Subject: Classroom robot for our coding courses

Hello,

We run robotics courses for pupils of 10 to 14 and need a small wheeled teaching robot with a head and two arms. Pupils should see it move, take it apart and program it. We expect to use 100 kits a year.

It has to follow black tape 19 mm wide, notice obstacles ahead, take commands from a tablet by radio, and show moods with light and sound. Under program control the head turns 90 degrees each way, and each arm swings from hanging to straight up. The elbows bend and hold their pose. The hands carry nothing. It should drive at 0.12 m/s or more on level indoor floors and tables, and must not fall over when stopped dead.

Our lessons are written for the Nano controller module: 43 x 18 mm, pin rows 15.24 mm apart, 22 usable signals. Please keep it. Schools have AA cells, both rechargeable and alkaline. One set should last 2 hours at an average of 3 W, and be changed without tools.

Parked with arms down and head forward, the robot has to fit a shelf bay 270 mm wide, 270 mm high and 150 mm deep. With cells it should stay under 700 g. Pupils will push the head, so allow 10 N at the face with the body held. Cupboards reach 40 °C. Pupils should be able to open the body by hand, with head and arms in place.

Material and bought parts should cost no more than 80 euros a kit, and we can spend 1,000 euros in total on tooling.

We have a workshop with a laser cutter, small mill and lathe, filament and resin printers, a vacuum former and a soldering bench. Suppliers nearby do moulding, sheet metal, casting, turned parts and circuit boards.

Kind regards,
Course workshop

# The design

## What 22 signals and four cells allow

The controller sets the first limit. Five line sensors, range sensor (2), radio (2 and its gate), three two-colour lamps (6) and speaker (1) take 17 signals. Five are left for motion: two wheels, two shoulders and the neck. The elbows get no drive.

Two hours at 3 W is 6 Wh. Four 2 Ah rechargeable AA cells give 4.8 V x 2 Ah = 9.6 Wh. Three would hold 7.2 Wh, but at 3.6 V they are below the 4.8 V that micro servos need. Alkaline cells give 6 V, which the servos also take.

## Choosing the layout

| Question | Chosen | Alternative, and why it loses |
|---|---|---|
| Wheel drive | Continuous micro servo, one signal each | Gearmotor with bridge: two signals each, 24 in total against 22 |
| Third support | Printed skid on a rear bar | Swivel castor: one more bought part, and the skid's drag is affordable |
| Elbow | Friction hinge set by hand | Servo: two more signals and about 9 g more on each arm |
| Cells | Upright behind the frame | Over the axle: 144 g moved 25 mm shifts a 600 g robot's centre of mass 6.0 mm, over half the margin below |
| Making the body | Filament printing | Moulding: 1,000 euros over 13 designs is 77 euros a tool. Laser-cut sheet: no rounded head or servo pockets without many joints |

The tooling limit therefore decides the process. Whether the workshop's printers manage 100 kits a year isn't shown; the hours have to be added up from the sliced pieces. PLA suits the process: it prints accurately and softens near 60 °C, above the 40 °C cupboard.

## Keeping a top-heavy robot on its wheels

Raised arms hang forward, so cells and boards sit behind, and the head is centred over its neck. I estimate the centre of mass at 11.1 mm behind the axle and 100 mm high in the worst pose. The skid then lifts at 9.81 x 11.1/100 = 1.09 m/s², and the controller must ramp the wheels at 0.5 m/s².

A dead stop is harder. Two toe skids stand 1.3 mm above the floor and 20 mm ahead of the axle, so the robot nods 3.7° onto them. From standing, the centre of mass must rise √(31.1² + 98.7²) - 100 = 3.5 mm to go over. At 0.19 m/s, top speed on alkaline cells, v²/2g is 1.8 mm, so it should rock back. A head with its face 62 mm ahead of the neck and its back 5 mm behind would leave little to spare. Its 0.1 kg would sit (62 - 5)/2 = 28.5 mm farther forward and a 600 g robot's centre of mass 4.8 mm, which makes the rise about 2.1 mm; another 1.2 mm forward would use that up.

## Five drives and two elbows

| Axis | Needs | Has |
|---|---|---|
| Wheels, 28 mm | 0.35 N to accelerate 0.7 kg, and 1.4 N of skid drag with half the weight on it at friction 0.4 | 2 x 0.043 N m / 0.014 m = 6.1 N rated |
| Shoulder | 27 g (estimated), all taken at the hand, 96 mm out: 0.025 N m | 0.053 N m rated, 0.16 stall |
| Neck | 0.1 kg (estimated), all taken at the head's 59 mm corner: full speed in 0.07 s | 0.053 N m rated |
| Elbow | 30 to 85 N mm when waving (estimated) | about 2 x 32 N x 0.5 x 3.5 mm = 112 N mm |

The servos' plain bores are the only bearings on the driven axes. Each wheel runs 4.4 mm outside the servo's collar, so 3.4 N of weight bends the output by only 15 N mm. The wheel takes the servo's own cross horn, which saves printing a 21-tooth spline. An O-ring is the tyre.

At the shoulder, a 9 mm spindle passes a 10 mm slot in the cover, which backs it after 0.5 mm. At the neck, a 38 mm flange runs 0.3 mm over the frame and lands there when the head is pushed.

Each elbow has a tongue in a fork with an O-ring on either side, squeezed from 2 to 1.5 mm. The fork's root stops it at 75° each way.

## Frame, cover and face

The frame is two pieces, because their pockets want different print directions. The lower body prints on its deck with the wheel servos' pockets up; the upper body prints on its front with its three pockets up. Two barbed tenons join them.

The front cover has four catches biting 0.5 mm and needs about 30 N to pull off (estimated). Its slots open rearward, so it slides off past neck and arms.

Five line sensors at 11.3 mm pitch sit in the toe. Wherever the 19 mm tape lies under the row, it covers at least one. The range sensor looks through the belly.

| Pieces | Material and process | What it asks of the shape |
|---|---|---|
| Lower body, upper body | PLA, filament printing | Pockets open one way |
| Front shell, face shell, head back | PLA, filament printing | 2 mm walls; supports reachable from the open side |
| Upper arms, forearms | PLA, filament printing, lying | Rods along the layers |
| Head bracket | PLA, filament printing on its flange | Smooth running face |
| Wheels, castor bar | PLA, filament printing in 0.1 mm layers | Groove or skid finely stepped |
| Servo clamp, board mount | PLA, filament printing, flat | Posts upright |
| Breakout board | FR4, etched and soldered | Two layers, 54 x 58 mm |

## Bought parts and power

The main bought parts are the five 9 g servos with horns, the controller, sensor modules, radio, lamps, speaker, AA box, rocker switch, O-rings and 2 mm screws.

The switch cuts all battery power. A resettable fuse that holds 1.6 A and trips at 2.8 A feeds the servos. All five starting together may draw 3.3 A, which it passes for seconds. A step-up converter feeds the controller 7.2 V, so sagging cells don't reset it. One need is still missed here: places and tracks for the fuses, converter and other small parts have to be worked out on the breakout board, and the model doesn't have them.

## Leads that let the battery come away

The battery lid stays screwed to the frame. The box slides up 5 mm off four hooks and lifts away with board and switch on it, plugs in. Every lead from frame and head therefore rises in a loop before it goes down to its plug. The wheel servos need 350 mm cables for this. Plugs at the board are keyed, with a different size for each kind of lead; those at the sensor and radio modules are not keyed. A reversed plug can destroy the range sensor or the radio, so these plugs need keyed housings or clear marks before release. The eight head wires cross the neck gap in an open loop, about 4 mm under the head.

## Putting it together

1. Fit the line sensors and press the two bodies together.
2. Trim the wheel servos to standstill, since their trimmers are covered later. Screw them in, then add wheels and castor bar.
3. Push in the upper servos and clamp them. Add radio, range sensor and battery lid.
4. Build mount, switch and board onto the battery box, slide it on and connect the leads.
5. Fit arms, neck bracket, face and head back. Tie the looms and click on the cover.

## Check against the brief

| Target | Verdict |
|---|---|
| 22 signals, Nano module | Met, all 22 used |
| Tape, obstacles, radio, moods | Missed until the breakout board has places and tracks for the small parts that controller, radio and lamps need. Sensors, radio, lamps and speaker are provided; to be tested |
| Arms to straight up, head 90° each way | Not shown: the servos' 180° is exactly what each axis needs, and their 21-tooth splines can leave a horn some degrees off centre. Servos with travel to spare have to be chosen. Head and arms do clear each other: a raised arm with its elbow bent passes at about 62 mm, and the rounded corner of the centred head, 112 mm wide, swings √(36.5² + 14²) + 19.5 = 58.6 mm. Hung forward of its neck, a head 116 mm wide would swing 77 mm and hit the arm; centred at that width it would clear it by only 1.5 mm |
| Elbows hold | To be tested; O-ring friction varies widely |
| 0.12 m/s | Met: 110 rpm x 28 mm gives 0.16 m/s unloaded; the skid's drag takes 8% of stall torque, which leaves about 0.15 |
| No fall at a dead stop | To be tested |
| 2 hours at 3 W | 3.2 h by calculation with rechargeable cells; to be tested. For alkaline ones the capacity at 3 W / 6 V = 0.5 A has still to be looked up |
| Cells without tools | Met: the box slides 5 mm up off its hooks by hand and bares the cells, with no screw to undo |
| 270 x 270 x 150 mm bay | Met: about 240 wide with elbows straight, 237 high, 103 deep |
| Under 700 g | About 500 g estimated, perhaps 600 with looms and solid walls; to be weighed |
| 10 N on the head | To be tested; the yoke sees about 5 MPa, and with the flange landed 10 x 52/17.5 = 30 N pulls on the servo's screw |
| 40 °C | To be tested: PLA stays hard, but the elbows' forks may creep under their rings. A hot car is too much |
| Body opens by hand | To be tested; the cover should pull off with about 30 N. Arms, wheels and head shells unscrew; how often the plastic takes the screws again is also to be tested |
| 80 euros a kit | Not costed; hand-set elbows, printed skid and hobby servos serve it, but the whole parts list must be priced before release |
| 1,000 euros tooling | Not costed; no piece needs a mould |

Accepted trade-offs: the wheels have no encoders, so straight runs drift without a line. The back is open, and there is no charging socket. The wheel ramp depends on the controller's program, which pupils may replace; without it the robot nods onto its toe skids at a hard stop.

design.py (build123d, millimetres) builds the pieces and their assembly, and ends with product, the parts list, where each made piece names the folder of its shop programs. Its other words: bodies: what moves as one, the first standing still; joins: how the copies of a body hold; joints: a tree, each at 0 in the pose drawn; holds_by: the pair that keeps a setting, or hand, or load; stops: copies that meet at the end of a range; rolls: how it runs on the floor; cables: drawn only; order: each copy with the way it comes from, and how far; show: about six seconds of the product at work; along: threaded on before the wire is fixed; in_place: wound, tied or threaded where it sits; yearly: how many are made in a year; spec: the ratings, loads, sizes and flows of such a product; drives: what moves each axis; tools: tool points with their payload. Part 1 of 3:

FILE: design.py
"""Printed teaching robot: two wheels, two arms and a head on five micro servos."""

import math
from collections import namedtuple

from build123d import *


# The robot faces -y, and its left side is +x.
LEFT, RIGHT = 1, -1
SIDES = (LEFT, RIGHT)
WALL = 2  # shells and frame
PUSH_FIT = 0.2  # a side, round what is glued or screwed in
SLIDE_FIT = 0.2  # a side
PRESS = 0.06  # on the size
LEAD_IN = 0.4

NECK_TURN = 21  # toward the left
ARM_RAISE = {LEFT: 78, RIGHT: 11}  # forward from hanging
ELBOW_BEND = {LEFT: 43, RIGHT: 71}

# Axes
WHEEL_Z = 14
WHEEL_Y = 1  # ahead of the centre of mass in every pose
AXIS_Y = 14  # shoulders and neck
SHOULDER_Z = 141.5
SERVO_X = 25.8  # under the ears of the wheel and shoulder servos
NECK_SERVO_Z = 138  # under its ears
SERVO_SWING = 180

# Front shell
FRONT = -18
RIM = 22  # rear edge
CHEST_W, CHEST_H, CHEST_R = 109, 38, 9
COLUMN_W, COLUMN_R = 70, 20
KNEE_Z, FOOT_LEAN, FOOT_TOP = 36, 19, 80  # the foot's front leaves the column at KNEE_Z
TOE_Z, TOE_R = 3, 6.5
SOLE_W, SOLE_FRONT = 63, -23  # opening for the line sensors and the toe skids
NOTCH_R, NOTCH_Y, NOTCH_TOP = 7, 10, 24  # round the wheel servo's collar
BACK_LIP = 4.5  # left round the opening behind the chest
NECK_SLOT_W = 31
SPINDLE_SLOT_W = 10  # backs the arm's spindle under a knock, before the servo's output gives
HORN_NOTCH_X, HORN_NOTCH_Y = (37.5, 43), 17  # where the arms' horns swing through that lip
CATCH_Y, CATCH_ZS, CATCH_W, CATCH_RAMP = 13, (48, 84), 10, 6  # near the rim, where the walls give most
CATCH_BITE, CATCH_ANGLE = 0.5, 30  # fingers behind the chest's wings draw the shell off with about 30 N
REST_X, REST_Z = 26.5, (62, 116)  # corner blocks that bear on the frame

# Upper body
FRAME_W, FRAME_FRONT, BAY_Y, RAIL_T, FRAME_BEVEL = 64, -4.5, 17, 3, 1.5
DECK_Z = 32  # where the two bodies meet
CRADLE_Z, CRADLE_Y = (120, 151), 20.1  # block that holds three servos; its top is the land under the neck's flange
HORN_ROOM_D, HORN_ROOM_DEPTH = 21, 2  # dip under the neck's horn screws
LUG_T, LUG_Z = 3.4, 135  # two lugs carry the land on behind the neck
RIB_ZS, RIB_W, RIB_LEAD = (-12.5, -3.5), 1.2, 2  # ribs that grip a servo's case, from its ears
TENON_X, TENON_W, TENON_D, TENON_H, SILL_H = 25, 8, 16, 10, 5
PRONG_T, PRONG_GAP, BARB, BARB_DEPTH, BARB_PLAY = 0.9, 1, 0.5, 8, 0.1  # a sprung barb on each tenon keeps the press fit home
LEAD_SLOT_W, LEAD_SLOT_Z = 54, (49, 60)  # shared by the sensors' leads
BOSS_D = 6.5

# Servo clamp: shuts the three upper servos in, between their leads and their ears
CLAMP_X, CLAMP_Z, CLAMP_T = 20.5, 131, 3  # its screws and thickness
CLAMP_BAR_W, CLAMP_FINGER_W, CLAMP_FINGER_L = 7, 7.5, 16

# Lower body and castor bar
BASE_Z, BASE_BACK, BASE_R = 7.5, 35, 4
WELL_Y, WELL_TOP, WELL_W = (-9.5, 14), 18, 34  # room for the wheel servos' leads
SHAFT_W, SHAFT_Y = 14, (2, 14)  # their way up
TOE_SKID_X, TOE_SKID_D, TOE_SKID_GAP = (28, 31), 6, 1.3
TOE_SKID_Y, TOE_SKID_L, TOE_SKID_LEAN = -19, 11, 30
CASTOR_Y, CASTOR_W, CASTOR_Z, CASTOR_T, SKID_D = 68, 16, 10, 5, 12  # the bar ends behind leads and switch, and is the rear bumper
TANG_W, TANG_L = 10.5, 16

# Wheel, with an O-ring stretched into its groove for a tyre
TYRE_CORD = 2.5
TYRE_FREE_BORE = 21
TYRE_BORE = 2 * (WHEEL_Z - TYRE_CORD)
WHEEL_X, WHEEL_T, WHEEL_D = 41, 3.6, 24.4

# Head, about the point on the neck axis at half its height
HEAD_Z = 203.5
HEAD_W, HEAD_H, HEAD_R = 112, 67, 19.5
HEAD_D = 67
FACE = -HEAD_D / 2  # centred over the neck, so that the turning head clears raised arms
SEAM = -12
EYE_X, EYE_Z, EYE_W, EYE_R, EYE_DEPTH = 22, 0.5, 24, 3.5, 3
BRIDGE_W, BRIDGE_DEPTH = 5.5, 2
MOUTH_W, MOUTH_H, MOUTH_Z, MOUTH_R, MOUTH_DEPTH, MOUTH_LAMP_Z = 19, 11, -19.5, 2.5, 4, -19
EYE_SLOPE, MOUTH_SLOPE, RECESS_BLEND = 28, 10, 0.8
LIP_T, LIP_L, LIP_GAP = 1.3, 3, 0.4
HEAD_BOSS_L = 10
COVER_SCREW_X, COVER_BOSS_D = 46, 8.6
WIRE_NOTCH_X = -24
WIRE_NOTCH_W, WIRE_NOTCH_D = 7, 5.5
SPEAKER_X, GRILLE_D, GRILLE_PITCH = -24, 2.2, 3.4
LAMPS = [(-EYE_X, EYE_DEPTH, EYE_Z), (EYE_X, EYE_DEPTH, EYE_Z), (0, MOUTH_DEPTH, MOUTH_LAMP_Z)]

# Head bracket
NECK_W = 15
NECK_T, NECK_FOOT_D, NECK_FOOT_T = 8, 29, 7.5  # a round foot fills the shell's slot
NECK_FLANGE_D, NECK_FLANGE_T = 38, 3.7  # runs 0.3 over the frame's land, which takes a push on the head off the servo's output
YOKE_X, YOKE_Z, YOKE_H, YOKE_T = 12, -22.5, 9, 3  # cross plate inside the head

# Arms
HUB_X, HUB_D, HUB_IN, HUB_OUT, HUB_R_IN, HUB_R_OUT = 63, 19.5, 7.5, 8.5, 3, 5.5
SPINDLE_D, FLANGE_L, FLANGE_W, FLANGE_T = 9, 24, 10.5, 5.5
SPLAY, UPPER_ARM_L, FOREARM_L, ROD_D = 16, 42.5, 53.5, 9
KNUCKLE_W, KNUCKLE_R, KNUCKLE_TOP, KNUCKLE_EDGE = 13, 6.3, 7.5, 1
TONGUE_T, TONGUE_EYE_D, FORK_PLAY, FORK_LEAD_IN = 4.5, 11.6, 0.3, 0.7
ELBOW_SWING = 75  # each way from straight
ELBOW_SCREW_L, ELBOW_SINK = 10, 2.75  # the pivot
GRIP_BORE, GRIP_CORD = 5, 2  # an O-ring in each side of the tongue, squeezed by a quarter: the elbow holds 110 N mm or more
GRIP_GROOVE_DS, GRIP_SEAT = (4.6, 9.6), 1.2
HAND_W, HAND_R = 30, 11
HAND_WALL, HAND_ROOF_D, HAND_ROOF_SLOPE = 1.8, 8, 50  # hollow, with a roof that prints unsupported
WRIST_L, WRIST_R, WRIST_IN = 14, 11, 3
FINGER_D, FINGER_BEND_R = 7.6, 9
FINGER_PATH = [(8.7, 12), (16.7, 23), (18.5, 37.2)]  # radius and height from the middle of the hand

# Screws
SCREW_D, PILOT_D, CLEAR_D, DRIVER_D = 2, 1.6, 2.3, 4.6
SHORT, LONG, SPINDLE_SCREW_L = 6, 8, 4
TIP_ROOM = 0.8

# Micro servo, 9 g class: the ears' underside on z = 0, the output on the z axis, the lead at +x
SERVO_L, SERVO_W, SERVO_UP, SERVO_DOWN, SERVO_NEAR = 22.8, 12.2, 6.8, 15.9, 6.1
EARS_L, EAR_T, EAR_PITCH = 32.3, 2.5, 27.8
COLLAR_D, COLLAR_H, GEAR_COVER_D = 11.6, 4, 5.6
SPLINE_D, SPLINE_H, SPLINE_TEETH, OUTPUT_L, OUTPUT_HOLE = 4.8, 3, 21, 8, 7
SPLINE_GROOVE, SPLINE_PLAY = (0.25, 0.3), 0.02  # depth and width
SERVO_MID = SERVO_NEAR - SERVO_L / 2
SERVO_LEAD_Z = 4 - SERVO_DOWN
SPLINE_TOP = SERVO_UP + COLLAR_H + SPLINE_H
HORN_T, HORN_HUB_D, HORN_TIP_D, HORN_SINK = 1.5, 7.2, 4.2, 1.7
LONG_HORN, CROSS_HORN = (16, 1), (10, 2)  # reach and number of bars of the horns that come with the servos
HORN_SCREW_R, HORN_HOLE_PITCH, HORN_HOLE_D = 7.7, 2.2, 1.3  # the innermost holes are opened to take the screws
HORN_TOP = SPLINE_TOP + 1.2

# Sensors, lamps, speaker and radio
PCB_T = 1.6
SONAR_Z, CAN_X, CAN_D, CAN_L, CAN_BORE, CAN_DEPTH, CAN_HOLE = 90.5, 13, 16, 12, 12.2, 3, 16.6  # HC-SR04
SONAR_W, SONAR_H, SONAR_HOLES, SOLDER_TAIL = 45, 20, (41, 16.5), 1.5
SONAR_WINDOWS = [(34, 22), (47, 10)]  # a cross clears its chips and solder tails, so that only its corners bear
LINE_COUNT, LINE_PITCH = 5, 11.3
LINE_W, LINE_L, LINE_SCREW, LINE_EYE = 10, 35, 22, (5.8, 7)  # TCRT5000 module
LINE_Y, LINE_Z, LINE_LEAN = -16.3, 1.8, 11  # lower rear edge of a module; its lenses stay 0.9 above the toe skids
LAMP_D, LAMP_L, RING_D, RING_T = 5, 8.6, 7.3, 1
HOLDER_D, HOLDER_L, HOLDER_HOLE, HOLDER_BARB, HOLDER_SLIT = 6.2, 7.4, 6.3, 0.45, 1
SPEAKER_D, SPEAKER_H, SPEAKER_RIM, SPEAKER_GASKET, SPEAKER_TRAY, SPEAKER_FLOOR, SPEAKER_CUP = 20, 4, 1.6, 0.5, 2, 14.6, 10
SPEAKER_SEAT = 1  # keeps the cone off the wall
SPEAKER_PAD_Y, SPEAKER_PAD_DEPTH, RESISTOR_D, RESISTOR_L, RESISTOR_LEAD, RESISTOR_WIRE = -6.2, 3.3, 1.8, 3.2, 1, 0.5
RADIO_L, RADIO_W, RADIO_X, RADIO_Z, RADIO_H = 36, 15.5, -10, 110, 3.6  # HC-06
TIE_W, TIE_T = 2.5, 1
HEAD_LOOM, HEAD_LOOM_Y, HEAD_LOOM_Z = (5, 2.5), SEAM + 3, -25  # this tie can't pass the notch, and so relieves the solder joints
WHEEL_LOOM, LANE_Y = (8.1, 1.2), 9  # the wheel servos' tied leads; they and the sensors' climb the tray at LANE_Y

# Battery box for 4 x AA (IEC R6), seen from behind, the lid's outer face on z = 0
BOX_W, BOX_L, BOX_H, BOX_WALL = 64, 68, 18.5, 1.5
BOX_Z = DECK_Z + BOX_L / 2
CELL_D, CELL_L, CELL_PITCH, CELL_ROOM, CELL_Y, CONTACT_T = 14.3, 50.3, 15.1, 55, -5, 0.4
LEAD_ROOM_Y, LEAD_ROOM_L = 29, 7  # the compartment above the cells
# The lid stays on the frame: the box slides up off its four hooks, against a detent of about 10 N, and lifts away
BOX_SLIDE, HOOK_YS, HOOK_L, HOOK_T, HOOK_H, HOOK_TOE = 5, (-23, 19), 4.5, 1.2, 1.5, 0.8
DETENT, DETENT_W, DETENT_L, DETENT_SLIT = 0.6, 10, 16, 0.8

# Rocker switch 21 x 15, as sold
ROCKER_SWITCH_L = 21  # rim length, in front of the panel
ROCKER_SWITCH_W = 15  # rim width
ROCKER_SWITCH_RIM = 2  # rim thickness
ROCKER_SWITCH_CUT_L = 19.2  # cut-out length
ROCKER_SWITCH_CUT_W = 13  # cut-out width
ROCKER_SWITCH_PANEL_MIN = 0.8  # thinnest panel
ROCKER_SWITCH_PANEL_MAX = 2.5  # thickest panel
ROCKER_SWITCH_DEPTH = 12.5  # body depth behind the panel's front, without the tabs
ROCKER_SWITCH_TILT = 10  # tilt of the rocker to either side
ROCKER_SWITCH_TAB_W = 4.8  # width of the push-on tabs
ROCKER_SWITCH_TAB_L = 7.5  # length of the tabs
ROCKER_SWITCH_TABS = [[0, 0], [7, 0]]  # tabs' places, x and y
SWITCH_Y, SWITCH_Z = 68, 26  # its panel faces backward under the board, clear of the leads
SWITCH_CUT, SWITCH_PANEL = (ROCKER_SWITCH_CUT_L + 0.2, ROCKER_SWITCH_CUT_W), 1.6

# Board mount and breakout board, seen from behind
BOARD_W, BOARD_L, BOARD_R, BOARD_Z = 54, 58, 2, 71
POST_H, POST_D = 7, 6
MOUNT_Y = BAY_Y + BOX_H
BOARD_Y = MOUNT_Y + WALL + POST_H
BOARD_HOLES = [(x, y) for half, y in ((23, 25), (18, -25)) for x in (-half, half)]  # the wider pair at the top
BOARD_HOLE_D, PIN_DRILL = 2.2, 1
MOUNT_RIB_H, MOUNT_WINDOW = 6, 7.5  # ribs behind the switch's well; windows in it for the switch's wedges
LOOM_Z, LOOM_POST, LOOM_YS, LOOM_BAR = 104, (6, 7), (60, 71.4), 3.5  # the leads are tied to an eye above each column of plugs
PITCH, POST_PIN, PIN_OUT, PIN_TAIL, PLUG_L, SOCKET_H = 2.54, 0.64, 6, 3, 14, 8.5  # the modules' own 2.54 mm headers
NANO_Y, NANO_ROWS, NANO_PINS, NANO_W, NANO_L = 5, 15.24, 15, 17.8, 43.2  # Arduino Nano

# Keyed JST connectors; each kind of lead has a size of its own
Series = namedtuple("Series", "pitch drill pin ends front back height mated")  # ends, front and back: the shroud beyond the pins
PH, PHD = Series(2, 0.75, 0.5, 1.95, 1.7, 2.8, 6, 8), Series(2, 0.75, 0.5, 1.95, 1.5, 1.5, 6.5, 8.8)
XH, VH = Series(2.5, 0.95, 0.64, 2.45, 2.35, 3.4, 7, 9.8), Series(3.96, 1.7, 1.14, 1.95, 3.7, 4.8, 10.9, 16.5)
SHROUD_T, SHROUD_FLOOR, SHROUD_PLAY = 0.5, 1.8, 0.05
CONNECTORS = {"Line": (PH, 3, 1), "Range": (PH, 4, 1), "Radio": (PH, 5, 1), "Head": (PHD, 4, 2), "Servo": (XH, 3, 1), "Battery": (VH, 2, 1)}  # series, pins in a row, rows
HEADER_X, HEADER_TOP, HEADER_STEP = 16, 24, 7  # two columns beside the controller
BATTERY_HEADER_Y = -23  # under the controller
# Lead: connector, robot's side, place from the top
HEADERS = {
    "line 1": ("Line", RIGHT, 0), "line 2": ("Line", RIGHT, 1), "line 3": ("Line", LEFT, 2), "line 4": ("Line", LEFT, 1), "line 5": ("Line", LEFT, 0),
    "range": ("Range", RIGHT, 2), "radio": ("Radio", LEFT, 3), "head": ("Head", RIGHT, 5),
    "left wheel": ("Servo", LEFT, 4), "right wheel": ("Servo", RIGHT, 3),
    "left shoulder": ("Servo", LEFT, 5), "right shoulder": ("Servo", RIGHT, 4), "neck": ("Servo", LEFT, 6),
    "battery": ("Battery", None, None),
}

ON_FLOOR = (Align.CENTER, Align.CENTER, Align.MIN)
HANGING = (Align.CENTER, Align.CENTER, Align.MAX)


# ---------------------------------------------------------------- sketch planes and outlines
def facing(y):
    """The plane across the robot at y, with x and z as its axes; it looks forward."""
    return Plane.XZ.offset(-y)


def between(u0, u1, v0, v1, radius=0, mode=Mode.ADD):
    """A rectangle by its edges, in the sketch at hand."""
    with Locations(((u0 + u1) / 2, (v0 + v1) / 2)):
        if radius:
            RectangleRounded(abs(u1 - u0), abs(v1 - v0), radius, mode=mode)
        else:
            Rectangle(abs(u1 - u0), abs(v1 - v0), mode=mode)


def horn_outline(reach, bars, grow=0):
    tip = reach - HORN_TIP_D / 2
    root, end = HORN_HUB_D * 0.4 + grow, HORN_TIP_D / 2 + grow
    with BuildSketch() as outline:
        Circle(HORN_HUB_D / 2 + grow)
        with PolarLocations(0, bars, angular_range=180):
            Polygon((0, -root), (tip, -end), (tip, end), (0, root), (-tip, end), (-tip, -end), align=None)
        with PolarLocations(tip, 2 * bars):
            Circle(end)
    return outline.sketch


def spline_socket():
    """Fits the 21-tooth, 4.8 spline of a 9 g servo."""
    with BuildSketch() as socket:
        Circle(SPLINE_D / 2 + SPLINE_PLAY)
        with PolarLocations(SPLINE_D / 2, SPLINE_TEETH):
            Rectangle(2 * (SPLINE_GROOVE[0] - SPLINE_PLAY), SPLINE_GROOVE[1] - 2 * SPLINE_PLAY, mode=Mode.SUBTRACT)
    return socket.sketch


def horn_seat(screw_length, bore):
    """What a horn takes out of the piece that it drives: its pocket, two pilots and the way to the spindle screw."""
    with BuildPart() as seat:
        extrude(horn_outline(*LONG_HORN, SLIDE_FIT), amount=-HORN_SINK)
        with GridLocations(2 * HORN_SCREW_R, 0, 2, 1):
            Cylinder(PILOT_D / 2, screw_length - HORN_T + 2 * TIP_ROOM, align=ON_FLOOR)
        Cylinder(DRIVER_D / 2, bore, align=ON_FLOOR)
    return seat.part


def pin_places(pins, rows=1, pitch=PITCH):
    return [((k - (pins - 1) / 2) * pitch, (r - (rows - 1) / 2) * pitch) for r in range(rows) for k in range(pins)]


def contacts(kind):
    """A connector's pins about its middle, in the order of their numbers."""
    series, pins, rows = CONNECTORS[kind]
    return sorted(pin_places(pins, rows, series.pitch), key=lambda place: (place[0], -place[1]))


def header_place(lead):
    """Middle and turn of a header on the board; in the columns pin 1 is the outermost."""
    _, side, place = HEADERS[lead]
    if side is None:
        return Location((0, BATTERY_HEADER_Y))
    return Location((-side * HEADER_X, HEADER_TOP - place * HEADER_STEP), 0 if side == LEFT else 180)


# ---------------------------------------------------------------- where things stand
def outward(side, y, z, lead_toward):
    return Plane((side * SERVO_X, y, z), x_dir=(0, lead_toward, 0), z_dir=(side, 0, 0)).location


def on_back(y, z):
    return Plane((0, y, z), x_dir=(-1, 0, 0), z_dir=(0, 1, 0)).location


WHEEL_SERVO = {s: outward(s, WHEEL_Y, WHEEL_Z, -1) for s in SIDES}
WHEEL = {s: WHEEL_SERVO[s] * Pos(0, 0, WHEEL_X - SERVO_X) for s in SIDES}
SHOULDER_SERVO = {s: outward(s, AXIS_Y, SHOULDER_Z, 1) for s in SIDES}
NECK_SERVO = Pos(0, AXIS_Y, NECK_SERVO_Z) * Rot(0, 0, 90)
ARM = {s: Pos(s * HUB_X, AXIS_Y, SHOULDER_Z) * Rot(-ARM_RAISE[s], 0, 0) for s in SIDES}
ARM_HORN = {s: ARM[s] * Plane((s * (SERVO_X - HUB_X), 0, 0), x_dir=(0, 0, 1), z_dir=(s, 0, 0)).location for s in SIDES}
ELBOW = {s: ARM[s] * Rot(0, -s * SPLAY, 0) * Pos(0, 0, -UPPER_ARM_L) for s in SIDES}
FOREARM = {s: ELBOW[s] * Rot(180 - ELBOW_BEND[s], 0, 0) * Rot(0, 0, 180 if s == LEFT else 0) for s in SIDES}
ELBOW_SCREW = {s: ELBOW[s] * Pos(s * (KNUCKLE_W / 2 - ELBOW_SINK), 0, 0) * Rot(0, s * 90, 0) for s in SIDES}
ELBOW_GRIPS = {s: [ELBOW[s] * Pos(cheek * (TONGUE_T + FORK_PLAY - GRIP_SEAT) / 2, 0, 0) * Rot(0, cheek * 90, 0) for cheek in (s, -s)] for s in SIDES}
NECK_HORN = NECK_SERVO * Rot(0, 0, NECK_TURN)
BRACKET = Pos(0, AXIS_Y, NECK_SERVO_Z + HORN_TOP) * Rot(0, 0, NECK_TURN)
HEAD = Pos(0, AXIS_Y, HEAD_Z) * Rot(0, 0, NECK_TURN)
LAMP = [HEAD * Pos(x, FACE + depth, z) * Rot(90, 0, 0) for x, depth, z in LAMPS]
SPEAKER = HEAD * Pos(SPEAKER_X, FACE + HEAD_D - WALL - SPEAKER_SEAT, 0) * Rot(-90, 0, 0) * Rot(0, 0, 180)
SPEAKER_PADS = [SPEAKER * Pos(x, SPEAKER_PAD_Y, -SPEAKER_PAD_DEPTH) * Rot(180, 0, 0) for x in (PITCH / 2, -PITCH / 2)]
SONAR = Pos(0, FRAME_FRONT, SONAR_Z) * Rot(90, 0, 0)
LINE_PLANE = Plane(Pos(0, LINE_Y, LINE_Z) * Rot(90 - LINE_LEAN, 0, 0))
LINE = [LINE_PLANE.location * Pos((k - (LINE_COUNT - 1) / 2) * LINE_PITCH, 0, 0) for k in range(LINE_COUNT)]
RADIO = on_back(FRAME_FRONT + WALL, RADIO_Z) * Pos(-RADIO_X, 0, 0) * Rot(0, 0, 90)
BOX = on_back(BAY_Y, BOX_Z)
MOUNT = on_back(MOUNT_Y, BOARD_Z)
SWITCH = on_back(SWITCH_Y, SWITCH_Z)
CLAMP = on_back(CRADLE_Y, CLAMP_Z)
BOARD = on_back(BOARD_Y, BOARD_Z)
HEADER = {lead: BOARD * Pos(0, 0, PCB_T) * header_place(lead) for lead in HEADERS}
SOCKET = [BOARD * Pos(s * NANO_ROWS / 2, NANO_Y, PCB_T) * Rot(0, 0, 90) for s in SIDES]
NANO = BOARD * Pos(0, NANO_Y, PCB_T + SOCKET_H + PITCH)
EDGE_PINS = PCB_T + PITCH / 2  # height of an angled header's pins over a module's back
LINE_PLUG = [place * Pos(0, LINE_L, EDGE_PINS) * Rot(-90, 0, 0) for place in LINE]
SONAR_PLUG = SONAR * Pos(0, -SONAR_H / 2, EDGE_PINS) * Rot(90, 0, 0)
RADIO_PLUG = RADIO * Pos(0, RADIO_L / 2, EDGE_PINS) * Rot(-90, 0, 0)
CELL_Z = BOX_H - BOX_WALL - CELL_D / 2
CELLS = [((k - 1.5) * CELL_PITCH, (-1) ** k) for k in range(4)]  # place across the box, way of the plus pole


# ---------------------------------------------------------------- printed pieces
def torso(inset, back):
    """Chest, column and foot as one body, inset from the skin; column and foot end at back."""
    half, lean = COLUMN_W / 2 - inset, math.radians(FOOT_LEAN)
    slope = lambda z: FRONT + inset / math.cos(lean) + (z - KNEE_Z) * math.tan(lean)
    with BuildPart() as chest:
        with Locations((0, (FRONT + RIM) / 2, SHOULDER_Z)):
            Box(CHEST_W - 2 * inset, RIM - FRONT - 2 * inset, CHEST_H - 2 * inset)
        fillet(chest.edges(), CHEST_R - inset)
    with BuildPart() as foot:
        with BuildSketch(Plane.YZ):
            sole = TOE_Z + inset
            Polygon((slope(sole), sole), (back, sole), (back, FOOT_TOP), (slope(FOOT_TOP), FOOT_TOP), align=None)
        extrude(amount=half, both=True)
        fillet([e for e in foot.edges() if e.center().Y < back - 1 and e.center().Z < FOOT_TOP - 1], TOE_R - inset)
    with BuildPart() as body:
        with BuildSketch(Plane.XY.offset(NOTCH_TOP)) as column:
            between(-half, half, FRONT + inset, back)
            fillet(column.vertices().group_by(Axis.Y)[0], COLUMN_R - inset)
        extrude(amount=SHOULDER_Z - NOTCH_TOP)
        add(chest.part)
        add(foot.part)
    return body.part


def make_front_shell():
    inner, behind = COLUMN_W / 2 - WALL, RIM + 10
    with BuildPart() as rests:
        with BuildSketch(Plane.YZ.offset(REST_X)):
            low, high = REST_Z
            Polygon((FRONT, low), (FRAME_FRONT, low), (FRAME_FRONT, high + FRONT - FRAME_FRONT), (FRONT, high), align=None)
        extrude(amount=COLUMN_W / 2 - REST_X)
        mirror(about=Plane.YZ)
    with BuildPart() as room:
        add(torso(WALL, behind))
        add(rests.part, mode=Mode.SUBTRACT)
    with BuildPart() as shell:
        add(torso(0, RIM))
        add(room.part, mode=Mode.SUBTRACT)
        with BuildSketch(facing(behind)):  # open behind the chest
            with Locations((0, SHOULDER_Z)):
                RectangleRounded(CHEST_W - 2 * BACK_LIP, CHEST_H - 2 * BACK_LIP, CHEST_R - BACK_LIP)
        extrude(amount=behind - AXIS_Y, mode=Mode.SUBTRACT)
        for y, height in ((AXIS_Y, CHEST_H - 2 * WALL), (HORN_NOTCH_Y, CHEST_H)):  # notches for the arms' horns
            with BuildSketch(facing(behind)):
                between(*HORN_NOTCH_X, SHOULDER_Z - height / 2, SHOULDER_Z + height / 2)
                mirror(about=Plane.YZ)
            extrude(amount=behind - y, mode=Mode.SUBTRACT)
        with BuildSketch(Plane.XY.offset(SHOULDER_Z)):  # neck slot
            with Locations((0, behind)):
                SlotCenterToCenter(2 * (behind - AXIS_Y), NECK_SLOT_W, rotation=90)
        extrude(amount=CHEST_H, mode=Mode.SUBTRACT)
        with BuildSketch(Plane.YZ):
            with Locations((behind, SHOULDER_Z)):  # slots for the arms' spindles
                SlotCenterToCenter(2 * (behind - AXIS_Y), SPINDLE_SLOT_W)
            with Locations((behind, WHEEL_Z)):  # notches for the wheel servos
                SlotCenterToCenter(2 * (behind - WHEEL_Y), 2 * NOTCH_R)
            between(NOTCH_Y, behind, WHEEL_Z, NOTCH_TOP)
            between(WHEEL_Y, behind, 0, WHEEL_Z)
        extrude(amount=CHEST_W, both=True, mode=Mode.SUBTRACT)
        with BuildSketch():  # open under the line sensors
            between(-SOLE_W / 2, SOLE_W / 2, SOLE_FRONT, behind, WALL)
        extrude(amount=BASE_Z, mode=Mode.SUBTRACT)
        with BuildSketch(facing(FRAME_FRONT)):  # range sensor's cans
            with Locations((0, SONAR_Z)), GridLocations(2 * CAN_X, 0, 2, 1):
                Circle(CAN_HOLE / 2)
        extrude(amount=2 * CAN_L, mode=Mode.SUBTRACT)
        for z in CATCH_ZS:  # catches behind the frame's rails
            with BuildSketch(Plane.XY.offset(z)):
                crest, foot = [(x, CATCH_Y + (FRAME_W / 2 - x) / math.tan(math.radians(CATCH_ANGLE))) for x in (FRAME_W / 2 - CATCH_BITE, inner)]
                Polygon(crest, foot, (inner, CATCH_Y + CATCH_RAMP), (crest[0], crest[1] + CATCH_BITE), align=None)
                mirror(about=Plane.YZ)
            extrude(amount=CATCH_W / 2, both=True)
    return shell.part


def servo_pocket():
    """Room for a servo that is pushed in lengthwise: slots take its ears, and two ribs a side grip its case."""
    side, far = SERVO_W / 2 + PUSH_FIT, SERVO_NEAR - SERVO_L - PUSH_FIT
    with BuildPart() as pocket:
        for start, low, high in ((far, -SERVO_DOWN, SPLINE_TOP), (SERVO_MID - EARS_L / 2 - PUSH_FIT, 0, EAR_T)):
            with BuildSketch(Plane.XY.offset(low - PUSH_FIT)):
                between(start, SERVO_L, -side, side)
            extrude(amount=high - low + 2 * PUSH_FIT)
        for z in RIB_ZS:
            with BuildSketch(Plane.XY.offset(z)):
                crest = (SERVO_W - PRESS) / 2
                Polygon((far, crest), (SERVO_NEAR - RIB_LEAD, crest), (SERVO_NEAR, side), (far, side), align=None)
                mirror(about=Plane.XZ)
            extrude(amount=RIB_W / 2, both=True, mode=Mode.SUBTRACT)
    return pocket.part


def wheel_servo_pocket(side):
    """Room for a wheel servo, open to the floor and the side: its case bears on the roof, and its ears are screwed down."""
    with BuildPart() as pocket:
        for length, low in ((SERVO_L, -SERVO_DOWN - PUSH_FIT), (EARS_L, 0)):
            with BuildSketch(Plane.XY.offset(low)):
                between(SERVO_MID - length / 2 - PUSH_FIT, SERVO_MID + length / 2 + PUSH_FIT, -side * SERVO_W / 2, side * SERVO_W)
            extrude(amount=SPLINE_TOP - low)
        with Locations((SERVO_MID, 0, 0)), GridLocations(EAR_PITCH, 0, 2, 1):
            Cylinder(PILOT_D / 2, LONG - EAR_T + TIP_ROOM, align=HANGING)
    return pocket.part


def make_upper_body():
    half, floor = FRAME_W / 2, FRAME_FRONT + WALL
    low, top = CRADLE_Z
    pocket = servo_pocket()
    with BuildPart() as frame:
        with BuildSketch(Plane.XY.offset(DECK_Z)) as section:
            between(-half, half, FRAME_FRONT, BAY_Y)
            chamfer(section.vertices().group_by(Axis.Y)[0], FRAME_BEVEL)
        extrude(amount=top - DECK_Z)
        with BuildSketch(facing(BAY_Y)):  # cradle for three servos
            between(-half, half, low, top)
        extrude(amount=BAY_Y - CRADLE_Y)
        with BuildSketch(facing(CRADLE_Y)):  # lugs under the rear of the neck's flange
            between(SERVO_W / 2 + PUSH_FIT, SERVO_W / 2 + PUSH_FIT + LUG_T, LUG_Z, top)
            mirror(about=Plane.YZ)
        extrude(amount=CRADLE_Y - AXIS_Y - NECK_FLANGE_D / 2)
        with BuildSketch(facing(FRAME_FRONT)):  # square corners beside the shoulder servos
            between(-half, half, 2 * SHOULDER_Z - top, top)
        extrude(amount=-FRAME_BEVEL)
        with BuildSketch(facing(floor)):  # tray for the leads, and two pockets under the shoulder servos
            between(RAIL_T - half, half - RAIL_T, DECK_Z + SILL_H, low, WALL)
            between(TENON_W / 2 - TENON_X, TENON_X - TENON_W / 2, DECK_Z, low)
            for s in SIDES:
                between(s * (SERVO_W / 2 + WALL), s * (half - RAIL_T), low + WALL, SHOULDER_Z - SERVO_W / 2 - WALL, WALL)
            with Locations((0, BOX_Z), *[(s * CLAMP_X, CLAMP_Z) for s in SIDES]):  # bosses for the screws of battery lid and servo clamp
                Circle(BOSS_D / 2, mode=Mode.SUBTRACT)
        extrude(amount=floor - CRADLE_Y, mode=Mode.SUBTRACT)
        with BuildSketch(facing(floor)):  # bosses for the range sensor's screws
            with Locations((0, SONAR_Z)), GridLocations(*SONAR_HOLES, 2, 2):
                Circle(POST_D / 2)
        extrude(amount=WALL - SHORT)
        with BuildSketch(facing(FRAME_FRONT)):
            between(-LEAD_SLOT_W / 2, LEAD_SLOT_W / 2, *LEAD_SLOT_Z, WALL)
            with Locations((0, SONAR_Z)):
                for window in SONAR_WINDOWS:
                    RectangleRounded(*window, WALL / 2)
                with GridLocations(*SONAR_HOLES, 2, 2):
                    Circle(PILOT_D / 2)
            with Locations((RADIO_X, RADIO_Z)), GridLocations(0, RADIO_W + TIE_T, 1, 2):  # slots for the radio's tie
                Rectangle(TIE_W + 1.5, TIE_T + 1)
        extrude(amount=-SHORT, mode=Mode.SUBTRACT)
        with Locations(BOX, *[CLAMP * Pos(s * CLAMP_X, 0, 0) for s in SIDES]):
            Hole(PILOT_D / 2, SHORT)
        with BuildSketch(facing(CATCH_Y)):  # notches for the shell's catches; their floors centre it
            with Locations(*[(s * half, z) for s in SIDES for z in CATCH_ZS]):
                Rectangle(2 * CATCH_BITE + SLIDE_FIT, CATCH_W + 2 * SLIDE_FIT)
        extrude(amount=CATCH_Y - BAY_Y, mode=Mode.SUBTRACT)
        with Locations(NECK_SERVO, *SHOULDER_SERVO.values()):
            add(pocket, mode=Mode.SUBTRACT)
        with Locations((0, AXIS_Y, top)):
            Hole(HORN_ROOM_D / 2, HORN_ROOM_DEPTH)
        with BuildSketch(Plane.XY.offset(DECK_Z)):  # tenons
            with Locations((0, FRAME_FRONT + TENON_D / 2)), GridLocations(2 * TENON_X, 0, 2, 1):
                Rectangle(TENON_W, TENON_D)
        extrude(amount=-TENON_H)
        chamfer(frame.edges().group_by(Axis.Z)[0], LEAD_IN)
        with BuildSketch(facing(FRAME_FRONT)):  # a slit frees a prong on each
            with Locations((TENON_X - TENON_W / 2 + PRONG_T + PRONG_GAP / 2, DECK_Z - TENON_H)):
                SlotOverall(2 * TENON_H, PRONG_GAP, rotation=90)
            mirror(about=Plane.YZ)
        extrude(amount=-TENON_D, mode=Mode.SUBTRACT)
        with BuildSketch(facing(FRAME_FRONT + LEAD_IN)):
            x, z = TENON_X - TENON_W / 2, DECK_Z - BARB_DEPTH
            Polygon((x, z), (x - BARB, z), (x - BARB, z - LEAD_IN), (x, DECK_Z - TENON_H + LEAD_IN), align=None)
            mirror(about=Plane.YZ)
        extrude(amount=2 * LEAD_IN - TENON_D)
    return frame.part


def make_servo_clamp():
    """Origin: on the cradle's back, between the screws."""
    end = CLAMP_X + CLAMP_FINGER_W / 2
    with BuildPart() as clamp:
        with BuildSketch() as outline:
            Rectangle(2 * end, CLAMP_BAR_W)
            for s in SIDES:
                between(s * end, s * (end - CLAMP_FINGER_W), 0, CLAMP_FINGER_L)
            fillet(outline.vertices(), WALL)
            with GridLocations(2 * CLAMP_X, 0, 2, 1):
                Circle(CLEAR_D / 2, mode=Mode.SUBTRACT)
        extrude(amount=CLAMP_T)
    return clamp.part


def make_lower_body():
    half = FRAME_W / 2
    face = lambda z: LINE_Y - PCB_T + (z - LINE_Z) * math.tan(math.radians(LINE_LEAN))
    pockets = {s: wheel_servo_pocket(s) for s in SIDES}
    with BuildPart() as base:
        with BuildSketch(Plane.YZ):
            Polygon((face(BASE_Z), BASE_Z), (BASE_BACK, BASE_Z), (BASE_BACK, DECK_Z), (face(DECK_Z), DECK_Z), align=None)
        extrude(amount=half, both=True)
        fillet([e for e in base.edges() if BASE_Z + 1 < e.center().Z < DECK_Z - 1], BASE_R)
        for s in SIDES:  # toe skids beside the line sensors
            with BuildSketch(Plane.YZ.offset(s * TOE_SKID_X[0])):
                with Locations(Location((TOE_SKID_Y, TOE_SKID_GAP + TOE_SKID_D / 2), 90 - TOE_SKID_LEAN) * Pos(TOE_SKID_L / 2, 0)):
                    SlotCenterToCenter(TOE_SKID_L, TOE_SKID_D)
            extrude(amount=s * (TOE_SKID_X[1] - TOE_SKID_X[0]))
        with BuildSketch(LINE_PLANE):  # recesses for the line sensors
            with GridLocations(LINE_PITCH, 0, LINE_COUNT, 1):
                Rectangle(LINE_W + 2 * PUSH_FIT, 2 * LINE_L)
        extrude(amount=2 * PCB_T, mode=Mode.SUBTRACT)
        with Locations(*[place * Pos(0, LINE_SCREW, 0) for place in LINE]):
            Hole(PILOT_D / 2, SHORT - PCB_T + TIP_ROOM)
        for s in SIDES:
            with Locations(WHEEL_SERVO[s]):
                add(pockets[s], mode=Mode.SUBTRACT)
        with BuildSketch(Plane.XY.offset(BASE_Z)):  # well for the leads; the servos are trimmed to standstill before they go in
            between(-WELL_W / 2, WELL_W / 2, *WELL_Y, 1)
        extrude(amount=WELL_TOP - BASE_Z, mode=Mode.SUBTRACT)
        with BuildSketch(Plane.XY.offset(BASE_Z)):
            between(-SHAFT_W / 2, SHAFT_W / 2, *SHAFT_Y, WALL)
        extrude(amount=DECK_Z, mode=Mode.SUBTRACT)
        with BuildSketch(Plane.XY.offset(DECK_Z)):  # mortises
            with Locations((0, FRAME_FRONT + TENON_D / 2)), GridLocations(2 * TENON_X, 0, 2, 1):
                Rectangle(TENON_W - PRESS, TENON_D - PRESS)
        extrude(amount=-TENON_H - 0.5, mode=Mode.SUBTRACT)
        with BuildSketch(Plane.XY.offset(DECK_Z - BARB_DEPTH + BARB_PLAY)):  # ledges for the barbs
            with Locations((0, FRAME_FRONT + TENON_D / 2)), GridLocations(2 * TENON_X - TENON_W, 0, 2, 1):
                Rectangle(2 * (BARB + SLIDE_FIT), TENON_D - PRESS)
        extrude(amount=BARB_DEPTH - BARB_PLAY - TENON_H - 0.5, mode=Mode.SUBTRACT)
        with BuildSketch(facing(BASE_BACK)):  # socket for the castor bar
            with Locations((0, CASTOR_Z + CASTOR_T / 2)):
                Rectangle(TANG_W + 2 * PUSH_FIT, CASTOR_T + 2 * PUSH_FIT)
        extrude(amount=TANG_L + 0.5, mode=Mode.SUBTRACT)
        mouths = [e for w in base.faces().sort_by(Axis.Z)[-1].inner_wires() for e in w.edges()]
        chamfer(mouths, LEAD_IN)
    return base.part


def make_castor_bar():
    """Origin: on the floor, where the skid touches it."""
    shoulder = BASE_BACK - CASTOR_Y
    with BuildPart() as bar:
        with BuildSketch(Plane.XY.offset(CASTOR_Z)) as plan:
            between(-TANG_W / 2, TANG_W / 2, shoulder - TANG_L, shoulder)
            chamfer(plan.vertices().group_by(Axis.Y)[0], 1)
            between(-CASTOR_W / 2, CASTOR_W / 2, shoulder, 0)
            Circle(CASTOR_W / 2)
        extrude(amount=CASTOR_T)
        with BuildSketch(Plane.XZ):
            with BuildLine():
                RadiusArc((0, 0), (SKID_D / 2, SKID_D / 2), -SKID_D / 2)
                Polyline((SKID_D / 2, SKID_D / 2), (SKID_D / 2, CASTOR_Z), (0, CASTOR_Z), (0, 0))
            make_face()
        revolve(axis=Axis.Z)
    return bar.part


def make_wheel():
    """Origin: the middle of the tyre; the pocket for the servo's cross horn opens toward -z."""
    floor = SERVO_X + HORN_TOP - WHEEL_X
    with BuildPart() as wheel:
        with BuildSketch(Plane.XZ):
            between(CLEAR_D / 2, WHEEL_D / 2, -WHEEL_T / 2, WHEEL_T / 2)
            with Locations(((TYRE_BORE + TYRE_CORD) / 2, 0)):
                Circle(TYRE_CORD / 2, mode=Mode.SUBTRACT)
        revolve(axis=Axis.Z)
        with BuildSketch(Plane.XY.offset(floor)):
            add(horn_outline(*CROSS_HORN, PUSH_FIT))
        extrude(amount=-WHEEL_T, mode=Mode.SUBTRACT)
    return wheel.part


def make_board_mount():
    well_y, well_top, loom_y = SWITCH_Z - BOARD_Z, SWITCH_Y - MOUNT_Y, LOOM_Z - BOARD_Z
    well_l, well_w = [size + 2 * WALL for size in SWITCH_CUT]
    tab_x = ROCKER_SWITCH_TABS[1][0]
    with BuildPart() as mount:
        with BuildSketch():
            RectangleRounded(BOARD_W, BOARD_L, 2 * BOARD_R)
            between(-well_l / 2, well_l / 2, well_y, 0)
            for s in SIDES:
                between(s * HEADER_X - LOOM_POST[0], s * HEADER_X + LOOM_POST[0], 0, loom_y + LOOM_POST[1] / 2, BOARD_R)
            with GridLocations(0, BOARD_L / 2 - 6, 1, 2):
                RectangleRounded(SWITCH_CUT[0], BOARD_L / 3 - 2, BOARD_R, mode=Mode.SUBTRACT)
        extrude(amount=WALL)
        with BuildSketch():
            with Locations(*BOARD_HOLES):
                Circle(POST_D / 2)
        extrude(amount=WALL + POST_H)
        with Locations(*[(x, y, WALL + POST_H) for x, y in BOARD_HOLES]):
            Hole(PILOT_D / 2, SHORT - PCB_T + TIP_ROOM)
        with BuildSketch():  # ribs behind the switch's well and the looms' posts
            between(well_l / 2 - WALL, well_l / 2, well_y, 0)
            between(HEADER_X - WALL / 2, HEADER_X + WALL / 2, 0, loom_y)
            mirror(about=Plane.YZ)
        extrude(amount=MOUNT_RIB_H)
        with Locations((0, well_y, 0)):  # well for the switch, with windows for its wedges and its wires
            Box(well_l, well_w, well_top, align=ON_FLOOR)
            with Locations((0, 0, WALL)):
                Box(*SWITCH_CUT, well_top, align=ON_FLOOR, mode=Mode.SUBTRACT)
            with Locations((0, 0, well_top - SWITCH_PANEL)):
                Box(well_l, MOUNT_WINDOW, MOUNT_WINDOW, align=HANGING, mode=Mode.SUBTRACT)
            with Locations((tab_x / 2, well_w / 2, WALL)):
                Box(tab_x + 2 * WALL, well_w, POST_H, align=ON_FLOOR, mode=Mode.SUBTRACT)
        with Locations(*[(s * HEADER_X, loom_y, 0) for s in SIDES]):  # posts with an eye for the looms' ties
            Box(*LOOM_POST, LOOM_YS[0] - MOUNT_Y, align=ON_FLOOR)
            with Locations((0, 0, LOOM_YS[0] - LOOM_BAR - MOUNT_Y)):
                Box(LOOM_POST[0], TIE_W + 2 * LEAD_IN, TIE_T + 2 * LEAD_IN, align=HANGING, mode=Mode.SUBTRACT)
    return mount.part


def skull(inset):
    with BuildPart() as body:
        with Locations((0, FACE + HEAD_D / 2, 0)):
            Box(HEAD_W - 2 * inset, HEAD_D - 2 * inset, HEAD_H - 2 * inset)
        fillet(body.edges(), HEAD_R - inset)
    return body.part


def recess(width, height, radius, depth, slope, blend):
    """A dished recess in the face, about x = z = 0."""
    with BuildPart() as dish:
        with BuildSketch(facing(FACE)):
            RectangleRounded(width, height, radius)
        extrude(amount=-depth, taper=slope)
        fillet(dish.edges().group_by(Axis.Y)[-1], blend)
    return dish.part


def make_face_shell():
    eye = recess(EYE_W, EYE_W, EYE_R, EYE_DEPTH, EYE_SLOPE, 2 * RECESS_BLEND)
    mouth = recess(MOUTH_W, MOUTH_H, MOUTH_R, MOUTH_DEPTH, MOUTH_SLOPE, RECESS_BLEND)
    screws = [(s * x, z) for s in SIDES for x, z in ((YOKE_X, YOKE_Z), (COVER_SCREW_X, 0))]
    with BuildPart() as room:
        add(skull(WALL))
        with BuildSketch(facing(FACE)):  # the wall follows the recesses
            with Locations((0, EYE_Z)):
                RectangleRounded(2 * EYE_X + EYE_W + WALL, EYE_W + WALL, EYE_R)
        extrude(amount=-EYE_DEPTH - WALL, mode=Mode.SUBTRACT)
        with BuildSketch(facing(FACE)):
            with Locations((0, MOUTH_Z)):
                RectangleRounded(MOUTH_W + 2 * WALL, MOUTH_H + 2 * WALL, MOUTH_R + WALL)
        extrude(amount=-MOUTH_DEPTH - WALL, mode=Mode.SUBTRACT)
        with BuildSketch(facing(SEAM)):  # bosses
            with Locations(*screws):
                Circle(BOSS_D / 2)
        extrude(amount=HEAD_BOSS_L, mode=Mode.SUBTRACT)
        with BuildSketch(facing(SEAM - LIP_L - LIP_GAP)):  # webs from the walls to the bosses, clear of the lip
            for s in SIDES:
                between(s * COVER_SCREW_X, s * HEAD_W / 2, -WALL, WALL)
                between(s * YOKE_X - WALL, s * YOKE_X + WALL, -HEAD_H / 2, YOKE_Z)
        extrude(amount=HEAD_BOSS_L - LIP_L - LIP_GAP, mode=Mode.SUBTRACT)
    with BuildPart() as face:
        add(skull(0))
        with Locations(*[(s * EYE_X, 0, EYE_Z) for s in SIDES]):
            add(eye, mode=Mode.SUBTRACT)
        with BuildSketch(Plane.YZ):  # groove from eye to eye, its walls sloped like theirs
            with Locations((FACE + BRIDGE_DEPTH / 2, EYE_Z)):
                Trapezoid(BRIDGE_W, BRIDGE_DEPTH, 90 - EYE_SLOPE, rotation=-90)
        extrude(amount=EYE_X, both=True, mode=Mode.SUBTRACT)
        fillet(face.faces().filter_by(Plane.XZ).sort_by(Axis.Y)[0].inner_wires()[0].edges(), RECESS_BLEND)
        with Locations((0, 0, MOUTH_Z)):
            add(mouth, mode=Mode.SUBTRACT)
        fillet(face.edges(Select.NEW), RECESS_BLEND)
        add(room.part, mode=Mode.SUBTRACT)
        split(bisect_by=facing(SEAM), keep=Keep.TOP)
        with Locations(*[Pos(x, FACE + depth, z) * Rot(90, 0, 0) for x, depth, z in LAMPS]):
            Hole(HOLDER_HOLE / 2, 2 * WALL)
        with Locations(*[Pos(x, SEAM, z) * Rot(-90, 0, 0) for x, z in screws]):
            Hole(PILOT_D / 2, LONG - 1)
    return face.part


def make_head_back():
    back, lip = FACE + HEAD_D, WALL + LIP_GAP
    outline = lambda inset: (HEAD_W - 2 * inset, HEAD_H - 2 * inset, HEAD_R - inset)
    with BuildPart() as room:
        for step in range(3):  # behind the lip the wall thins in two steps, small enough to print unsupported
            start = SEAM + (2 * step - 1) * LIP_L
            with BuildSketch(facing(start)):
                RectangleRounded(*outline(lip + LIP_T * (1 - step / 2)))
                with GridLocations(2 * COVER_SCREW_X, 0, 2, 1):
                    Circle(COVER_BOSS_D / 2, mode=Mode.SUBTRACT)
            extrude(amount=start - back)
        add(skull(WALL), mode=Mode.INTERSECT)
    with BuildPart() as cover:
        add(skull(0))
        split(bisect_by=facing(SEAM), keep=Keep.BOTTOM)
        add(room.part, mode=Mode.SUBTRACT)
        with BuildSketch(facing(SEAM)):  # lip
            RectangleRounded(*outline(lip))
            RectangleRounded(*outline(lip + LIP_T), mode=Mode.SUBTRACT)
        extrude(amount=LIP_L)
        chamfer(cover.faces().sort_by(Axis.Y)[0].outer_wire().edges(), LEAD_IN)
        with BuildSketch(Plane.XY.offset(-HEAD_H / 2)):  # notches for the neck and the wires
            between(-NECK_W / 2 - LIP_GAP, NECK_W / 2 + LIP_GAP, SEAM - 2 * LIP_L, SEAM + NECK_T + LIP_GAP)
            between(WIRE_NOTCH_X - WIRE_NOTCH_W / 2, WIRE_NOTCH_X + WIRE_NOTCH_W / 2, SEAM - 2 * LIP_L, SEAM + WIRE_NOTCH_D, WALL)
        extrude(amount=HEAD_R, mode=Mode.SUBTRACT)
        with BuildSketch(facing(back - WALL)):  # speaker's seat
            with Locations((SPEAKER_X, 0)):
                Circle(SPEAKER_D / 2 + WALL)
                Circle(SPEAKER_D / 2 - SPEAKER_RIM, mode=Mode.SUBTRACT)
        extrude(amount=SPEAKER_SEAT + 1.5)
        with BuildSketch(facing(back - WALL - SPEAKER_SEAT)):
            with Locations((SPEAKER_X, 0)):
                Circle(SPEAKER_D / 2 + SLIDE_FIT)
        extrude(amount=WALL, mode=Mode.SUBTRACT)
        with BuildSketch(facing(back)):  # grille
            with Locations((SPEAKER_X, 0)):
                Circle(GRILLE_D / 2)
                for ring in (1, 2):
                    with PolarLocations(ring * GRILLE_PITCH, 6 * ring):
                        Circle(GRILLE_D / 2)
        extrude(amount=WALL, mode=Mode.SUBTRACT)
        with Locations(*[Pos(s * COVER_SCREW_X, back, 0) * Rot(-90, 0, 0) for s in SIDES]):
            CounterBoreHole(CLEAR_D / 2, DRIVER_D / 2, back - SEAM - YOKE_T, back - SEAM)
    return cover.part


def make_head_bracket():
    """Origin: on the neck axis, on the horn's top."""
    yoke_z = HEAD_Z + YOKE_Z - NECK_SERVO_Z - HORN_TOP
    seat = horn_seat(LONG, NECK_FOOT_T)
    with BuildPart() as bracket:
        with Locations((0, 0, -HORN_SINK)):
            Cylinder(NECK_FLANGE_D / 2, NECK_FLANGE_T, align=ON_FLOOR)
        chamfer(bracket.edges().filter_by(GeomType.CIRCLE), LEAD_IN)
        Cylinder(NECK_FOOT_D / 2, NECK_FOOT_T, align=ON_FLOOR)
        with BuildSketch(Plane.YZ):  # post, cut back where it enters the head
            Polygon((SEAM, 0), (SEAM + NECK_T, 0), (SEAM + NECK_T, yoke_z - YOKE_H / 2), (SEAM + YOKE_T, yoke_z + YOKE_H / 2), (SEAM, yoke_z + YOKE_H / 2), align=None)
        extrude(amount=NECK_W / 2, both=True)
        with BuildSketch(facing(SEAM)):  # yoke
            with Locations((0, yoke_z)):
                SlotCenterToCenter(2 * YOKE_X, YOKE_H)
                with GridLocations(2 * YOKE_X, 0, 2, 1):
                    Circle(CLEAR_D / 2, mode=Mode.SUBTRACT)
        extrude(amount=-YOKE_T)
        with Locations(Rot(0, 0, 90)):
            add(seat, mode=Mode.SUBTRACT)
    return bracket.part

def make_left_upper_arm():
    """Origin: the middle of the hub; x points outward and the arm hangs down."""
    horn = SERVO_X + HORN_TOP - HUB_X
    elbow = Plane(Rot(0, -SPLAY, 0) * Pos(0, 0, -UPPER_ARM_L))
    hinge = Plane(elbow.origin, x_dir=elbow.y_dir, z_dir=elbow.x_dir)
    seat = horn_seat(SHORT, HUB_OUT - horn)
    with BuildPart() as knuckle:
        with BuildSketch(hinge):
            between(-KNUCKLE_R, KNUCKLE_R, 0, KNUCKLE_TOP)
            Circle(KNUCKLE_R)
        extrude(amount=KNUCKLE_W / 2, both=True)
        fillet([e for e in knuckle.edges() if abs(elbow.to_local_coords(e.center()).X) > 1 or elbow.to_local_coords(e.center()).Z > 1], KNUCKLE_EDGE)
    with BuildPart() as arm:
        with BuildSketch(Plane.XY) as hub:
            between(-HUB_IN, HUB_OUT, 0, HUB_D / 2)
            fillet(hub.vertices().group_by(Axis.Y)[-1].sort_by(Axis.X)[-1], HUB_R_OUT)
            fillet(hub.vertices().group_by(Axis.Y)[-1].sort_by(Axis.X)[0], HUB_R_IN)
            between(horn, 0, 0, SPINDLE_D / 2)
        revolve(axis=Axis.X)
        with BuildSketch(Plane.YZ.offset(horn - HORN_SINK)):  # flange for the horn
            SlotOverall(FLANGE_L + WALL, FLANGE_W, rotation=90)
        extrude(amount=FLANGE_T + HORN_SINK)
        with BuildSketch(elbow.offset(KNUCKLE_TOP - 1)):
            Circle(ROD_D / 2)
        extrude(amount=UPPER_ARM_L - KNUCKLE_TOP - 2)
        add(knuckle.part)
        with BuildSketch(hinge):  # fork; the two ends of its root are the elbow's stops
            Circle(TONGUE_EYE_D / 2 + SLIDE_FIT)
            for bend in (-ELBOW_SWING, 0, ELBOW_SWING):
                Rectangle(ROD_D, 2 * KNUCKLE_R, rotation=bend, align=(Align.CENTER, Align.MAX))
        extrude(amount=TONGUE_T / 2 + FORK_PLAY, both=True, mode=Mode.SUBTRACT)
        on_cheek = lambda e: abs(abs(hinge.to_local_coords(e.center()).Z) - TONGUE_T / 2 - FORK_PLAY) < 0.01
        chamfer([e for e in arm.edges().filter_by(GeomType.CIRCLE) if on_cheek(e) and abs(e.radius - KNUCKLE_R) < 0.01], FORK_LEAD_IN)
        with Locations(hinge.offset(KNUCKLE_W / 2)):
            CounterBoreHole(CLEAR_D / 2, DRIVER_D / 2, ELBOW_SINK, KNUCKLE_W / 2)
            Hole(PILOT_D / 2, KNUCKLE_W)
        with Locations(Plane((horn, 0, 0), x_dir=(0, 0, 1), z_dir=(1, 0, 0))):
            add(seat, mode=Mode.SUBTRACT)
    return arm.part


def make_right_upper_arm():
    left = make_left_upper_arm()
    with BuildPart() as arm:
        add(left)
        mirror(about=Plane.YZ, mode=Mode.REPLACE)
    return arm.part


def palm(inset):
    with BuildPart() as cube:
        with Locations((0, 0, FOREARM_L)):
            Box(*[HAND_W - 2 * inset] * 3)
        fillet(cube.edges(), HAND_R - inset)
    return cube.part


def make_forearm():
    """Origin: the middle of the elbow's eye, whose axis is x; the hand lies toward +z."""
    root, wrist = KNUCKLE_R + 2 * SLIDE_FIT, FOREARM_L - HAND_W / 2
    with BuildPart() as finger:
        with BuildLine() as path:
            FilletPolyline(*[(-r, 0, FOREARM_L + z) for r, z in FINGER_PATH], radius=FINGER_BEND_R)
        with BuildSketch(Plane(path.wire() @ 0, z_dir=path.wire() % 0)):
            Circle(FINGER_D / 2)
        sweep(path=path.wire())
        fillet(finger.faces().sort_by(Axis.Z)[-1].edges(), FINGER_D / 2 - 0.2)
    with BuildPart() as hollow:
        with BuildSketch(Plane.YZ.offset(HAND_WALL - HAND_W / 2)):
            with Locations((0, FOREARM_L)):
                Circle(HAND_ROOF_D / 2)
        extrude(amount=HAND_W, taper=-HAND_ROOF_SLOPE)
        add(palm(HAND_WALL), mode=Mode.INTERSECT)
    with BuildPart() as forearm:
        with BuildSketch(Plane.YZ):  # rod with a flared wrist
            with BuildLine():
                rod = Line((ROD_D / 2, root), (ROD_D / 2, wrist - WRIST_L))
                TangentArc(rod @ 1, (WRIST_R, wrist + WRIST_IN), tangent=(0, 1))
                Polyline((WRIST_R, wrist + WRIST_IN), (0, wrist + WRIST_IN), (0, root), rod @ 0)
            make_face()
        revolve(axis=Axis.Z)
        with BuildSketch(Plane.YZ):  # tongue
            Circle(TONGUE_EYE_D / 2)
            between(-ROD_D / 2, ROD_D / 2, 0, root)
            Circle(CLEAR_D / 2, mode=Mode.SUBTRACT)
        extrude(amount=TONGUE_T / 2, both=True)
        for s in SIDES:  # grooves for the friction rings
            with BuildSketch(Plane.YZ.offset(s * TONGUE_T / 2)):
                Circle(GRIP_GROOVE_DS[1] / 2)
                Circle(GRIP_GROOVE_DS[0] / 2, mode=Mode.SUBTRACT)
            extrude(amount=-s * GRIP_SEAT, mode=Mode.SUBTRACT)
        add(palm(0))
        with PolarLocations(0, 3):
            add(finger.part)
        add(hollow.part, mode=Mode.SUBTRACT)
    return forearm.part


# ---------------------------------------------------------------- circuit board
def make_breakout_board():
    with BuildPart() as board:
        with BuildSketch():
            RectangleRounded(BOARD_W, BOARD_L, BOARD_R)
            with Locations(*BOARD_HOLES):
                Circle(BOARD_HOLE_D / 2, mode=Mode.SUBTRACT)
            for lead, (kind, _, _) in HEADERS.items():
                with Locations(header_place(lead)), Locations(*contacts(kind)):
                    Circle(CONNECTORS[kind][0].drill / 2, mode=Mode.SUBTRACT)
            with Locations((0, NANO_Y)), GridLocations(NANO_ROWS, PITCH, 2, NANO_PINS):
                Circle(PIN_DRILL / 2, mode=Mode.SUBTRACT)
        extrude(amount=PCB_T)
    return board.part


# ---------------------------------------------------------------- bought parts
def make_servo_case():
    with BuildPart() as case:
        with BuildSketch(Plane.XY.offset(-SERVO_DOWN)):
            with Locations((SERVO_MID, 0)):
                RectangleRounded(SERVO_L, SERVO_W, 0.6)
        extrude(amount=SERVO_UP + SERVO_DOWN)
        for z in (3.6, -10.2):  # seams between lid, middle and floor
            with BuildSketch(Plane.XY.offset(z)):
                with Locations((SERVO_MID, 0)):
                    Rectangle(SERVO_L + 1, SERVO_W + 1)
                    Rectangle(SERVO_L - 0.5, SERVO_W - 0.5, mode=Mode.SUBTRACT)
            extrude(amount=0.25, mode=Mode.SUBTRACT)
        with BuildSketch():
            with Locations((SERVO_MID, 0)):
                RectangleRounded(EARS_L, SERVO_W, 1)
                with GridLocations(EAR_PITCH, 0, 2, 1):
                    Circle(SCREW_D / 2, mode=Mode.SUBTRACT)
        extrude(amount=EAR_T)
        with BuildSketch(Plane.XY.offset(SERVO_UP)):
            Circle(COLLAR_D / 2)
            with Locations((-6.6, 0)):
                Circle(GEAR_COVER_D / 2)
        extrude(amount=COLLAR_H)
        with Locations((0, 0, SERVO_UP + COLLAR_H)):
            Hole(SPLINE_D / 2 + 0.05, OUTPUT_L - SPLINE_H)
        with Locations((SERVO_NEAR, 0, SERVO_LEAD_Z)):
            Box(3, 4.2, 1.7, mode=Mode.SUBTRACT)  # where the lead comes out
    return case.part


def make_servo_output(hole):
    with BuildPart() as output:
        with Locations((0, 0, SPLINE_TOP)):
            Cylinder(SPLINE_D / 2, OUTPUT_L, align=HANGING)
            with PolarLocations(SPLINE_D / 2, SPLINE_TEETH):
                Box(2 * SPLINE_GROOVE[0], SPLINE_GROOVE[1], SPLINE_H - 0.4, align=HANGING, mode=Mode.SUBTRACT)
            Hole(hole / 2, OUTPUT_HOLE)
    return output.part


def make_servo_horn(reach, bars, holes):
    socket = SPLINE_H - 0.5
    with BuildPart() as horn:
        with BuildSketch(Plane.XY.offset(HORN_TOP)):
            add(horn_outline(reach, bars))
            for k, hole in enumerate(holes):
                with PolarLocations(HORN_SCREW_R + k * HORN_HOLE_PITCH, 2 * bars):
                    Circle(hole / 2, mode=Mode.SUBTRACT)
        extrude(amount=-HORN_T)
        with Locations((0, 0, HORN_TOP)):
            Cylinder(HORN_HUB_D / 2, HORN_TOP - SPLINE_TOP + socket, align=HANGING)
            Hole(CLEAR_D / 2)
        with BuildSketch(Plane.XY.offset(SPLINE_TOP)):  # splined socket
            add(spline_socket())
        extrude(amount=-socket, mode=Mode.SUBTRACT)
    return horn.part


def make_screw(length, head_d=3.8, head_h=1.66, tip=(0.2, 1.6)):
    """Pan head with a cross recess; the head bears on z = 0."""
    with BuildPart() as screw:
        with BuildSketch(Plane.XZ) as profile:
            Polygon((0, -length), (tip[0], -length), (SCREW_D / 2, tip[1] - length), (SCREW_D / 2, 0), (head_d / 2, 0), (head_d / 2, head_h), (0, head_h), align=None)
            fillet(profile.vertices().group_by(Axis.Y)[-1].sort_by(Axis.X)[-1], 0.75)
        revolve(axis=Axis.Z)
        with BuildSketch(Plane.XY.offset(head_h)):
            Rectangle(2, 0.5)
            Rectangle(0.5, 2)
        extrude(amount=-1, mode=Mode.SUBTRACT)
    return screw.part


def make_o_ring(bore, cord):
    with BuildPart() as ring:
        Torus((bore + cord) / 2, cord / 2)
    return ring.part


def edge_header(pins):
    """An angled header on a module's top, whose pins leave toward +y at y = 0."""
    with BuildPart() as header:
        with Locations((0, -PITCH / 2, EDGE_PINS)):
            Box(pins * PITCH, PITCH, PITCH)
        with BuildSketch(facing(0)):
            with Locations((0, EDGE_PINS)), Locations(*pin_places(pins)):
                Rectangle(POST_PIN, POST_PIN)
        extrude(amount=-PIN_OUT)
    return header.part
